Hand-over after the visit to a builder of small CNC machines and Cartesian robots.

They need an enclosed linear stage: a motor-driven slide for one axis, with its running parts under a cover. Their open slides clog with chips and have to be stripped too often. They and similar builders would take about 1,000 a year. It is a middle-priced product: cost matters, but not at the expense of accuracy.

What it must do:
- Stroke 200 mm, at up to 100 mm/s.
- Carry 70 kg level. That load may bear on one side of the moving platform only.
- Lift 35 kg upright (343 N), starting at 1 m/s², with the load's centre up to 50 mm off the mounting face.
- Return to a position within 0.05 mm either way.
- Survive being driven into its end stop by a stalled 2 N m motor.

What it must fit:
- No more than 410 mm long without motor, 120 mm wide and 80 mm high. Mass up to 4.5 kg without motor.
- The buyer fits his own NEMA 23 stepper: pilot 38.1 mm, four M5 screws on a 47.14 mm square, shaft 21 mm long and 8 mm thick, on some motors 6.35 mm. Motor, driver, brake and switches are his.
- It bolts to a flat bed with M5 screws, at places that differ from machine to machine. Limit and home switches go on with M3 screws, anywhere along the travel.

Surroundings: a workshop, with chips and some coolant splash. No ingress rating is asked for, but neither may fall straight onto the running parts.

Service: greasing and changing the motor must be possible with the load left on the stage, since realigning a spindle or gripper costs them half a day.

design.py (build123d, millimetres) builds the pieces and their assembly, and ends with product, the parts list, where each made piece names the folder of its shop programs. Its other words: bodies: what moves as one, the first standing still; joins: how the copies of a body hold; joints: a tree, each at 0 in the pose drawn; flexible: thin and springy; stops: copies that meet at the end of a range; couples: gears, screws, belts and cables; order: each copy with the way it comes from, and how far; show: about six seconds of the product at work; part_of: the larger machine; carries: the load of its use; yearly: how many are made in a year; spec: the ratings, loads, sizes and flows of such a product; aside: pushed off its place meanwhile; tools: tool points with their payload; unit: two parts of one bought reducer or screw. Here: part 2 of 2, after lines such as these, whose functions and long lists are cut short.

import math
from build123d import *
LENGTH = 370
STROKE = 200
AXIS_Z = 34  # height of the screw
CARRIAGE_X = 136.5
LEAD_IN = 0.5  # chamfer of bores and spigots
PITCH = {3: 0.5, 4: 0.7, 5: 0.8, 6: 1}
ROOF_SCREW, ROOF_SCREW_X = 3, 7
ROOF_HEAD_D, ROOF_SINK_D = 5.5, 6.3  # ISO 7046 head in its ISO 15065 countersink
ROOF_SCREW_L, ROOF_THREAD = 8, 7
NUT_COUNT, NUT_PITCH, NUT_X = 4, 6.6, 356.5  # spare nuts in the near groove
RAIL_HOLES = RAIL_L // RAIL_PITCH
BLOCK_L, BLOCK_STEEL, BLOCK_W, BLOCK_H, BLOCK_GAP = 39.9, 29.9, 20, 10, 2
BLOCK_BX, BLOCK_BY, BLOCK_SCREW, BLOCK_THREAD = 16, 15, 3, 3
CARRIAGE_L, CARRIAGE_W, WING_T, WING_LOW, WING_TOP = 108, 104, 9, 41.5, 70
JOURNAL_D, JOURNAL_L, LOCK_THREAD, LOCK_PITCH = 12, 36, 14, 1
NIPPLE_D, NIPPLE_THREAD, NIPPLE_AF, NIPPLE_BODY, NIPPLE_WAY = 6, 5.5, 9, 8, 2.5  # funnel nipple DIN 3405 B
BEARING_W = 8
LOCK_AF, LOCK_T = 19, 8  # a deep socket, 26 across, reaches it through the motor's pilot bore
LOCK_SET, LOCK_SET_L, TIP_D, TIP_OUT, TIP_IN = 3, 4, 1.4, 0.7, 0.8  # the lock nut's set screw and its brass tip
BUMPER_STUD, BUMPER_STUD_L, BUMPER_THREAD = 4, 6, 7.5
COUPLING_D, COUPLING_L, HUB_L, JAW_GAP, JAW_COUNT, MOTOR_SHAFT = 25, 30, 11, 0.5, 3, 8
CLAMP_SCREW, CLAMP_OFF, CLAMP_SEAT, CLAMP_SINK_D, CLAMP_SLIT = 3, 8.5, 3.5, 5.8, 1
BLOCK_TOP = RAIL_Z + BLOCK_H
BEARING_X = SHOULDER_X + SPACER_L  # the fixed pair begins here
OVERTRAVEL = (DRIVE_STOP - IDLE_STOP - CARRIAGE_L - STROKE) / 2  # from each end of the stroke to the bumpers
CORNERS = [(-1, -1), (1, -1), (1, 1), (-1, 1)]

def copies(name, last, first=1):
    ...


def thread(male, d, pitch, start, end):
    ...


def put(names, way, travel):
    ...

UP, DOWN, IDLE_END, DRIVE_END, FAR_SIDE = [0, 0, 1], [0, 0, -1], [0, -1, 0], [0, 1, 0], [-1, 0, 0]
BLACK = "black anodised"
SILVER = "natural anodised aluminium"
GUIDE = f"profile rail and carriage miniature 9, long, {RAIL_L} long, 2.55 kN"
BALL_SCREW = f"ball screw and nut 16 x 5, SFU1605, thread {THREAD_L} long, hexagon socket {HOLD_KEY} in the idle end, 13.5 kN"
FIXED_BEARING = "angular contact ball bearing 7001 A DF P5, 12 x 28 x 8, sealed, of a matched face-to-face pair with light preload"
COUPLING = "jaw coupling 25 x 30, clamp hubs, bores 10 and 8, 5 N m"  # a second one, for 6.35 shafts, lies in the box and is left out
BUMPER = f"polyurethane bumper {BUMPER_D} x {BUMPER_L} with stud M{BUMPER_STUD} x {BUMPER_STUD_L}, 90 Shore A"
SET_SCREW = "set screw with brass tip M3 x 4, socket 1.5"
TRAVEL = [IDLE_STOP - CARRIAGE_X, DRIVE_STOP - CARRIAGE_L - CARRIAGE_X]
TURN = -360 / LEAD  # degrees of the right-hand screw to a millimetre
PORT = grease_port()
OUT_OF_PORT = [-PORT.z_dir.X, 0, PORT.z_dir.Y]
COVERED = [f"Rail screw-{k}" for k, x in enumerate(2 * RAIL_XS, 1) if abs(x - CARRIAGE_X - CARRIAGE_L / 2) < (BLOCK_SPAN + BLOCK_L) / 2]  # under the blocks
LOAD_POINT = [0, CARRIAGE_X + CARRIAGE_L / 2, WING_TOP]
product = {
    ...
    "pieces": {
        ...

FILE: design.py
        "Idle plate": {"folder": "idle_plate", "material": "aluminium 6061-T6", "finish": BLACK},
        "Drive plate": {"folder": "drive_plate", "material": "aluminium 6061-T6", "finish": BLACK},
        "Idle block": {"folder": "idle_block", "material": "aluminium 6061-T6", "finish": BLACK},
        "Motor bracket": {"folder": "motor_bracket", "material": "aluminium 6061-T6", "finish": BLACK},
        "Bearing cap": {"folder": "bearing_cap", "material": "aluminium 6061-T6", "finish": BLACK},
        "Carriage": {"folder": "carriage", "material": "aluminium 6061-T6", "finish": BLACK},
        "Spacer": {"folder": "spacer", "material": "steel C45", "finish": "blackened steel"},
        "Screw lock": {"folder": "screw_lock", "material": "steel C45", "finish": "blackened steel"},
        "Rail": {"bought": GUIDE, "material": "bearing steel", "finish": "ground steel", "grams": 122},
        "Guide block": {"bought": GUIDE, "material": "bearing steel", "finish": "ground steel", "grams": 26, "threads": [
            thread(False, BLOCK_SCREW, PITCH[BLOCK_SCREW], [u * BLOCK_BX / 2, v * BLOCK_BY / 2, BLOCK_H], [u * BLOCK_BX / 2, v * BLOCK_BY / 2, BLOCK_H - BLOCK_THREAD]) for u, v in CORNERS]},
        "Ball screw": {"bought": BALL_SCREW, "material": "bearing steel", "finish": "bright steel", "grams": 440, "threads": [
            thread(True, JOURNAL_D, LOCK_PITCH, [0, 0, -JOURNAL_L], [0, 0, LOCK_THREAD - JOURNAL_L])]},
        "Ball nut": {"bought": BALL_SCREW, "material": "bearing steel", "finish": "grey steel", "grams": 220, "threads": [
            thread(False, NIPPLE_D, PITCH[NIPPLE_D], list(PORT.origin), list(PORT.offset(-NIPPLE_THREAD - 2).origin))]},
        # Its taper thread is turned until the funnel is level. A pointed nozzle, up to 6 across, reaches it through the far side slot with roof and load in place.
        "Grease nipple": {"bought": "funnel grease nipple M6, DIN 3405 B, 45 degrees", "material": "zinc steel", "finish": "zinc steel", "grams": 5.5, "threads": [
            thread(True, NIPPLE_D, PITCH[NIPPLE_D], [0, 0, -NIPPLE_THREAD], [0, 0, 0])]},
        "Fixed bearing inner ring": {"bought": FIXED_BEARING, "material": "bearing steel", "finish": "ground steel", "grams": 7},
        "Fixed bearing outer ring": {"bought": FIXED_BEARING, "material": "bearing steel", "finish": "ground steel", "grams": 15},
        "Idle bearing inner ring": {"bought": "BEARING 6000"},
        "Idle bearing outer ring": {"bought": "BEARING 6000"},
        "Circlip": {"bought": "shaft circlip DIN 471 10 x 1, groove 9.6 x 1.1", "material": "spring steel", "finish": "blackened spring steel", "grams": 0.4, "flexible": True},
        "Lock nut": {"bought": "hexagon bearing lock nut M12 x 1, 19 across flats, 8 thick", "material": "steel C45", "finish": "blackened steel", "grams": 12, "threads": [
            thread(False, JOURNAL_D, LOCK_PITCH, [0, 0, 0], [0, 0, LOCK_T]),
            thread(False, LOCK_SET, PITCH[LOCK_SET], [0, LOCK_AF / 2, LOCK_T / 2], [0, JOURNAL_D / 2, LOCK_T / 2])]},
        **{f"Coupling {end} hub": {"bought": COUPLING, "material": "aluminium 6061-T6", "finish": SILVER, "grams": 14, "threads": [
            thread(False, CLAMP_SCREW, PITCH[CLAMP_SCREW], [CLAMP_OFF, -CLAMP_SLIT / 2, HUB_L / 2], [CLAMP_OFF, -CLAMP_OFF, HUB_L / 2])]} for end in ("screw", "motor")},
        "Coupling spider": {"bought": COUPLING, "material": "TPU", "finish": "red plastic", "grams": 2.5},
        "Bumper": {"bought": BUMPER, "material": "polyurethane rubber", "finish": "black rubber", "grams": 0.7},
        "Bumper stud": {"bought": BUMPER, "material": "zinc steel", "finish": "zinc steel", "grams": 1.1, "threads": [
            thread(True, BUMPER_STUD, PITCH[BUMPER_STUD], [0, 0, 0], [0, 0, -BUMPER_STUD_L])]},
        "Groove nut": {"bought": "ISO4032 M3", "finish": "zinc steel"},
        "Set screw": {"bought": SET_SCREW, "material": "steel, 45H", "finish": "black steel", "grams": 0.12, "threads": [
            thread(True, LOCK_SET, PITCH[LOCK_SET], [0, 0, TIP_OUT], [0, 0, LOCK_SET_L])]},
        "Set screw tip": {"bought": SET_SCREW, "material": "brass", "finish": "brass", "grams": 0.02},
        "Clamp screw": {"bought": "ISO4762 M3x10", "finish": "blackened steel"},
        "End screw": {"bought": "ISO4762 M5x16", "finish": "blackened steel"},
        "Bracket screw": {"bought": "ISO4762 M5x12", "finish": "blackened steel"},
        "Bracket foot screw": {"bought": "ISO4762 M4x10", "finish": "blackened steel"},
        "Idle foot screw": {"bought": "ISO4762 M3x8", "finish": "blackened steel"},
        "Cap screw": {"bought": "ISO4762 M4x12", "finish": "blackened steel"},
        "Flange screw": {"bought": "ISO4762 M5x18", "finish": "blackened steel"},
        # The blocks are sold tapped 3 deep: their screws take 2.5 of that and stay off the floor.
        "Inner block screw": {"bought": "ISO4762 M3x30", "finish": "blackened steel"},
        "Outer block screw": {"bought": "ISO4762 M3x6", "finish": "blackened steel"},
        "Rail screw": {"bought": "ISO4762 M3x8", "finish": "blackened steel"},
        "Keeper screw": {"bought": "ISO4762 M3x8", "finish": "blackened steel"},
        "Roof screw": {"bought": "countersunk cross-recess screw ISO 7046 M3 x 8", "material": "stainless steel 304", "finish": "stainless steel", "grams": 0.5, "threads": [
            thread(True, ROOF_SCREW, PITCH[ROOF_SCREW], [0, 0, (ROOF_SCREW - ROOF_SINK_D) / 2], [0, 0, -ROOF_SCREW_L])]},
    },
    "bodies": {
        "frame": ["Base-1"],
        "carriage": ["Carriage-1", "Ball nut-1", "Grease nipple-1", *copies("Guide block", 4), *copies("Flange screw", 6), *copies("Inner block screw", 8), *copies("Outer block screw", 8)],
        "screw": ["Ball screw-1", *copies("Spacer", 2), *copies("Fixed bearing inner ring", 2), "Idle bearing inner ring-1", "Circlip-1", "Lock nut-1", "Set screw-1", "Set screw tip-1",
                  "Coupling screw hub-1", "Coupling spider-1", "Coupling motor hub-1", *copies("Clamp screw", 2)],
    },
    "joins": [
        *[[name, "Base-1", "rests"] for name in copies("Groove nut", NUT_COUNT)],  # spares, which slide in the groove between the plates
        ["Circlip-1", "Ball screw-1", "snap"],
        ["Coupling screw hub-1", "Ball screw-1", "clamp"],
    ],
    "joints": [
        {"name": "travel", "type": "slide", "on": "frame", "moves": "carriage", "at": [0, CARRIAGE_X + CARRIAGE_L / 2, BLOCK_TOP], "axis": DRIVE_END, "range": TRAVEL},
        {"name": "screw", "type": "hinge", "on": "frame", "moves": "screw", "at": [0, BEARING_X + BEARING_W, AXIS_Z], "axis": DRIVE_END},
    ],
    "stops": [
        {"joint": "travel", "at": TRAVEL[0], "between": ["Carriage-1", "Bumper-1"]},
        {"joint": "travel", "at": TRAVEL[1], "between": ["Carriage-1", "Bumper-3"]},
    ],
    "couples": [{"follows": "screw", "drive": "travel", "ratio": TURN, "between": ["Ball screw-1", "Ball nut-1"], "unit": True}],
    # The stage is sold as a bare axis: motor, driver, switches and their cables are the buyer's.
    # The screw runs back under load, so upright use needs a motor with a brake.
    "tools": [{"on": "Carriage-1", "at": LOAD_POINT, "payload_kg": 70}],
    "carries": [{"on": ["Carriage-1"], "newtons": 687}],
    # Service with the load on: take off the idle plate and the two roof screws, and draw the roof out lengthwise under the load. Both
    # supports stay on their seats, and the rails, the blocks' grease holes and the coupling's clamp screws lie open.
    # Upright, the screw lock is clamped to the idle block before the motor comes off.
    "order": [
        {"put": ["Base-1"]},
        *[put(name, DRIVE_END, 40) for name in reversed(copies("Groove nut", NUT_COUNT))],
        put(["Rail-1", *copies("Guide block", 2)], IDLE_END, 350),  # the blocks never leave their rails; each rail is pressed to its shoulder
        put(["Rail-2", *copies("Guide block", 4, 3)], IDLE_END, 350),
        put([name for name in copies("Rail screw", 2 * RAIL_HOLES) if name not in COVERED], UP, 40),
        put(COVERED, UP, 40) | {"aside": {name: [0, -CARRIAGE_L, 0] for name in copies("Guide block", 4)}},
        {"put": ["Carriage-1"], "path": [[-LEAD_IN, 0, LEAD_IN], [0, -250, 0]]},  # over the blocks, then down with its shoulder against the near ones
        put([*copies("Inner block screw", 4), *copies("Outer block screw", 4)], UP, 50),
        put([*copies("Inner block screw", 8, 5), *copies("Outer block screw", 8, 5)], UP, 50),
        {"group": "screw and nut", "steps": [{"put": ["Ball screw-1", "Ball nut-1"]}, put("Grease nipple-1", OUT_OF_PORT, 20)]},
        put("@screw and nut", IDLE_END, 350),
        put(copies("Flange screw", 6), IDLE_END, 30),  # snug, until both bearings hold the screw
        put("Spacer-1", DRIVE_END, 80),
        {"group": "fixed support", "steps": [
            {"put": ["Motor bracket-1"]},
            put(["Fixed bearing inner ring-2", "Fixed bearing outer ring-2"], IDLE_END, 30),
            put(["Fixed bearing inner ring-1", "Fixed bearing outer ring-1"], IDLE_END, 30),
            put("Bearing cap-1", IDLE_END, 20),
            put(copies("Cap screw", 4), IDLE_END, 20),
            *[put([f"Bumper-{k}", f"Bumper stud-{k}"], IDLE_END, 20) for k in (3, 4)],
        ]},
        put("@fixed support", DRIVE_END, 80),
        put("Drive plate-1", DRIVE_END, 20),
        put(copies("Bracket screw", 2), DRIVE_END, 20),
        put(copies("Bracket foot screw", 2), DOWN, 30),  # before the plate's own screws: the seat places the bracket, and the plate follows it
        put(copies("End screw", 8, 6), DRIVE_END, 25),
        put("Spacer-2", DRIVE_END, 60),
        put("Lock nut-1", DRIVE_END, 60),  # 8 N m, against a key in the screw's idle end
        put(["Set screw-1", "Set screw tip-1"], UP, 30),
        {"group": "coupling", "steps": [
            {"put": ["Coupling screw hub-1", "Coupling spider-1", "Coupling motor hub-1"]},
            put("Clamp screw-2", UP, 20),  # the buyer tightens it on the motor's shaft, through the bracket's key hole
        ]},
        put("@coupling", DRIVE_END, 50),
        put("Clamp screw-1", UP, 30),
        put(["Idle bearing inner ring-1", "Idle bearing outer ring-1"], IDLE_END, 20),
        put("Circlip-1", IDLE_END, 20),
        {"group": "idle support", "steps": [{"put": ["Idle block-1"]}, *[put([f"Bumper-{k}", f"Bumper stud-{k}"], DRIVE_END, 20) for k in (1, 2)]]},
        put("@idle support", IDLE_END, 30),
        put(copies("Idle foot screw", 2), DOWN, 30),
        # The carriage is run to the idle block, and the flange screws are tightened through its holes; the list gives each screw one step
        put("Idle plate-1", IDLE_END, 20),
        put(copies("End screw", 5), IDLE_END, 25),
        put("Roof-1", UP, 40),
        put(copies("Roof screw", 2), UP, 20),
        put("Screw lock-1", FAR_SIDE, 30),
        put("Keeper screw-1", FAR_SIDE, 30),
    ],
    "show": [
        {"move": {"travel": TRAVEL[1] - OVERTRAVEL}, "seconds": 1.5},
        {"move": {"travel": TRAVEL[0] + OVERTRAVEL}, "seconds": 3},
        {"move": {"travel": 0}, "seconds": 1.5},
    ],
    "spec": {
        "size": [CARRIAGE_W, LENGTH, WING_TOP],
        "grams": 3700,
        "mates": [["Drive plate-1", "NEMA 23"]],
        "loads": [{"on": "Carriage-1", "newtons": 343, "way": DRIVE_END, "at": LOAD_POINT}, {"joint": "screw", "newton_metres": 2}],
        "work": [{"drive": "screw", "by": "motor", "out": "travel", "travel": STROKE, "newtons": 343, "rated": 1200}],
    },
}
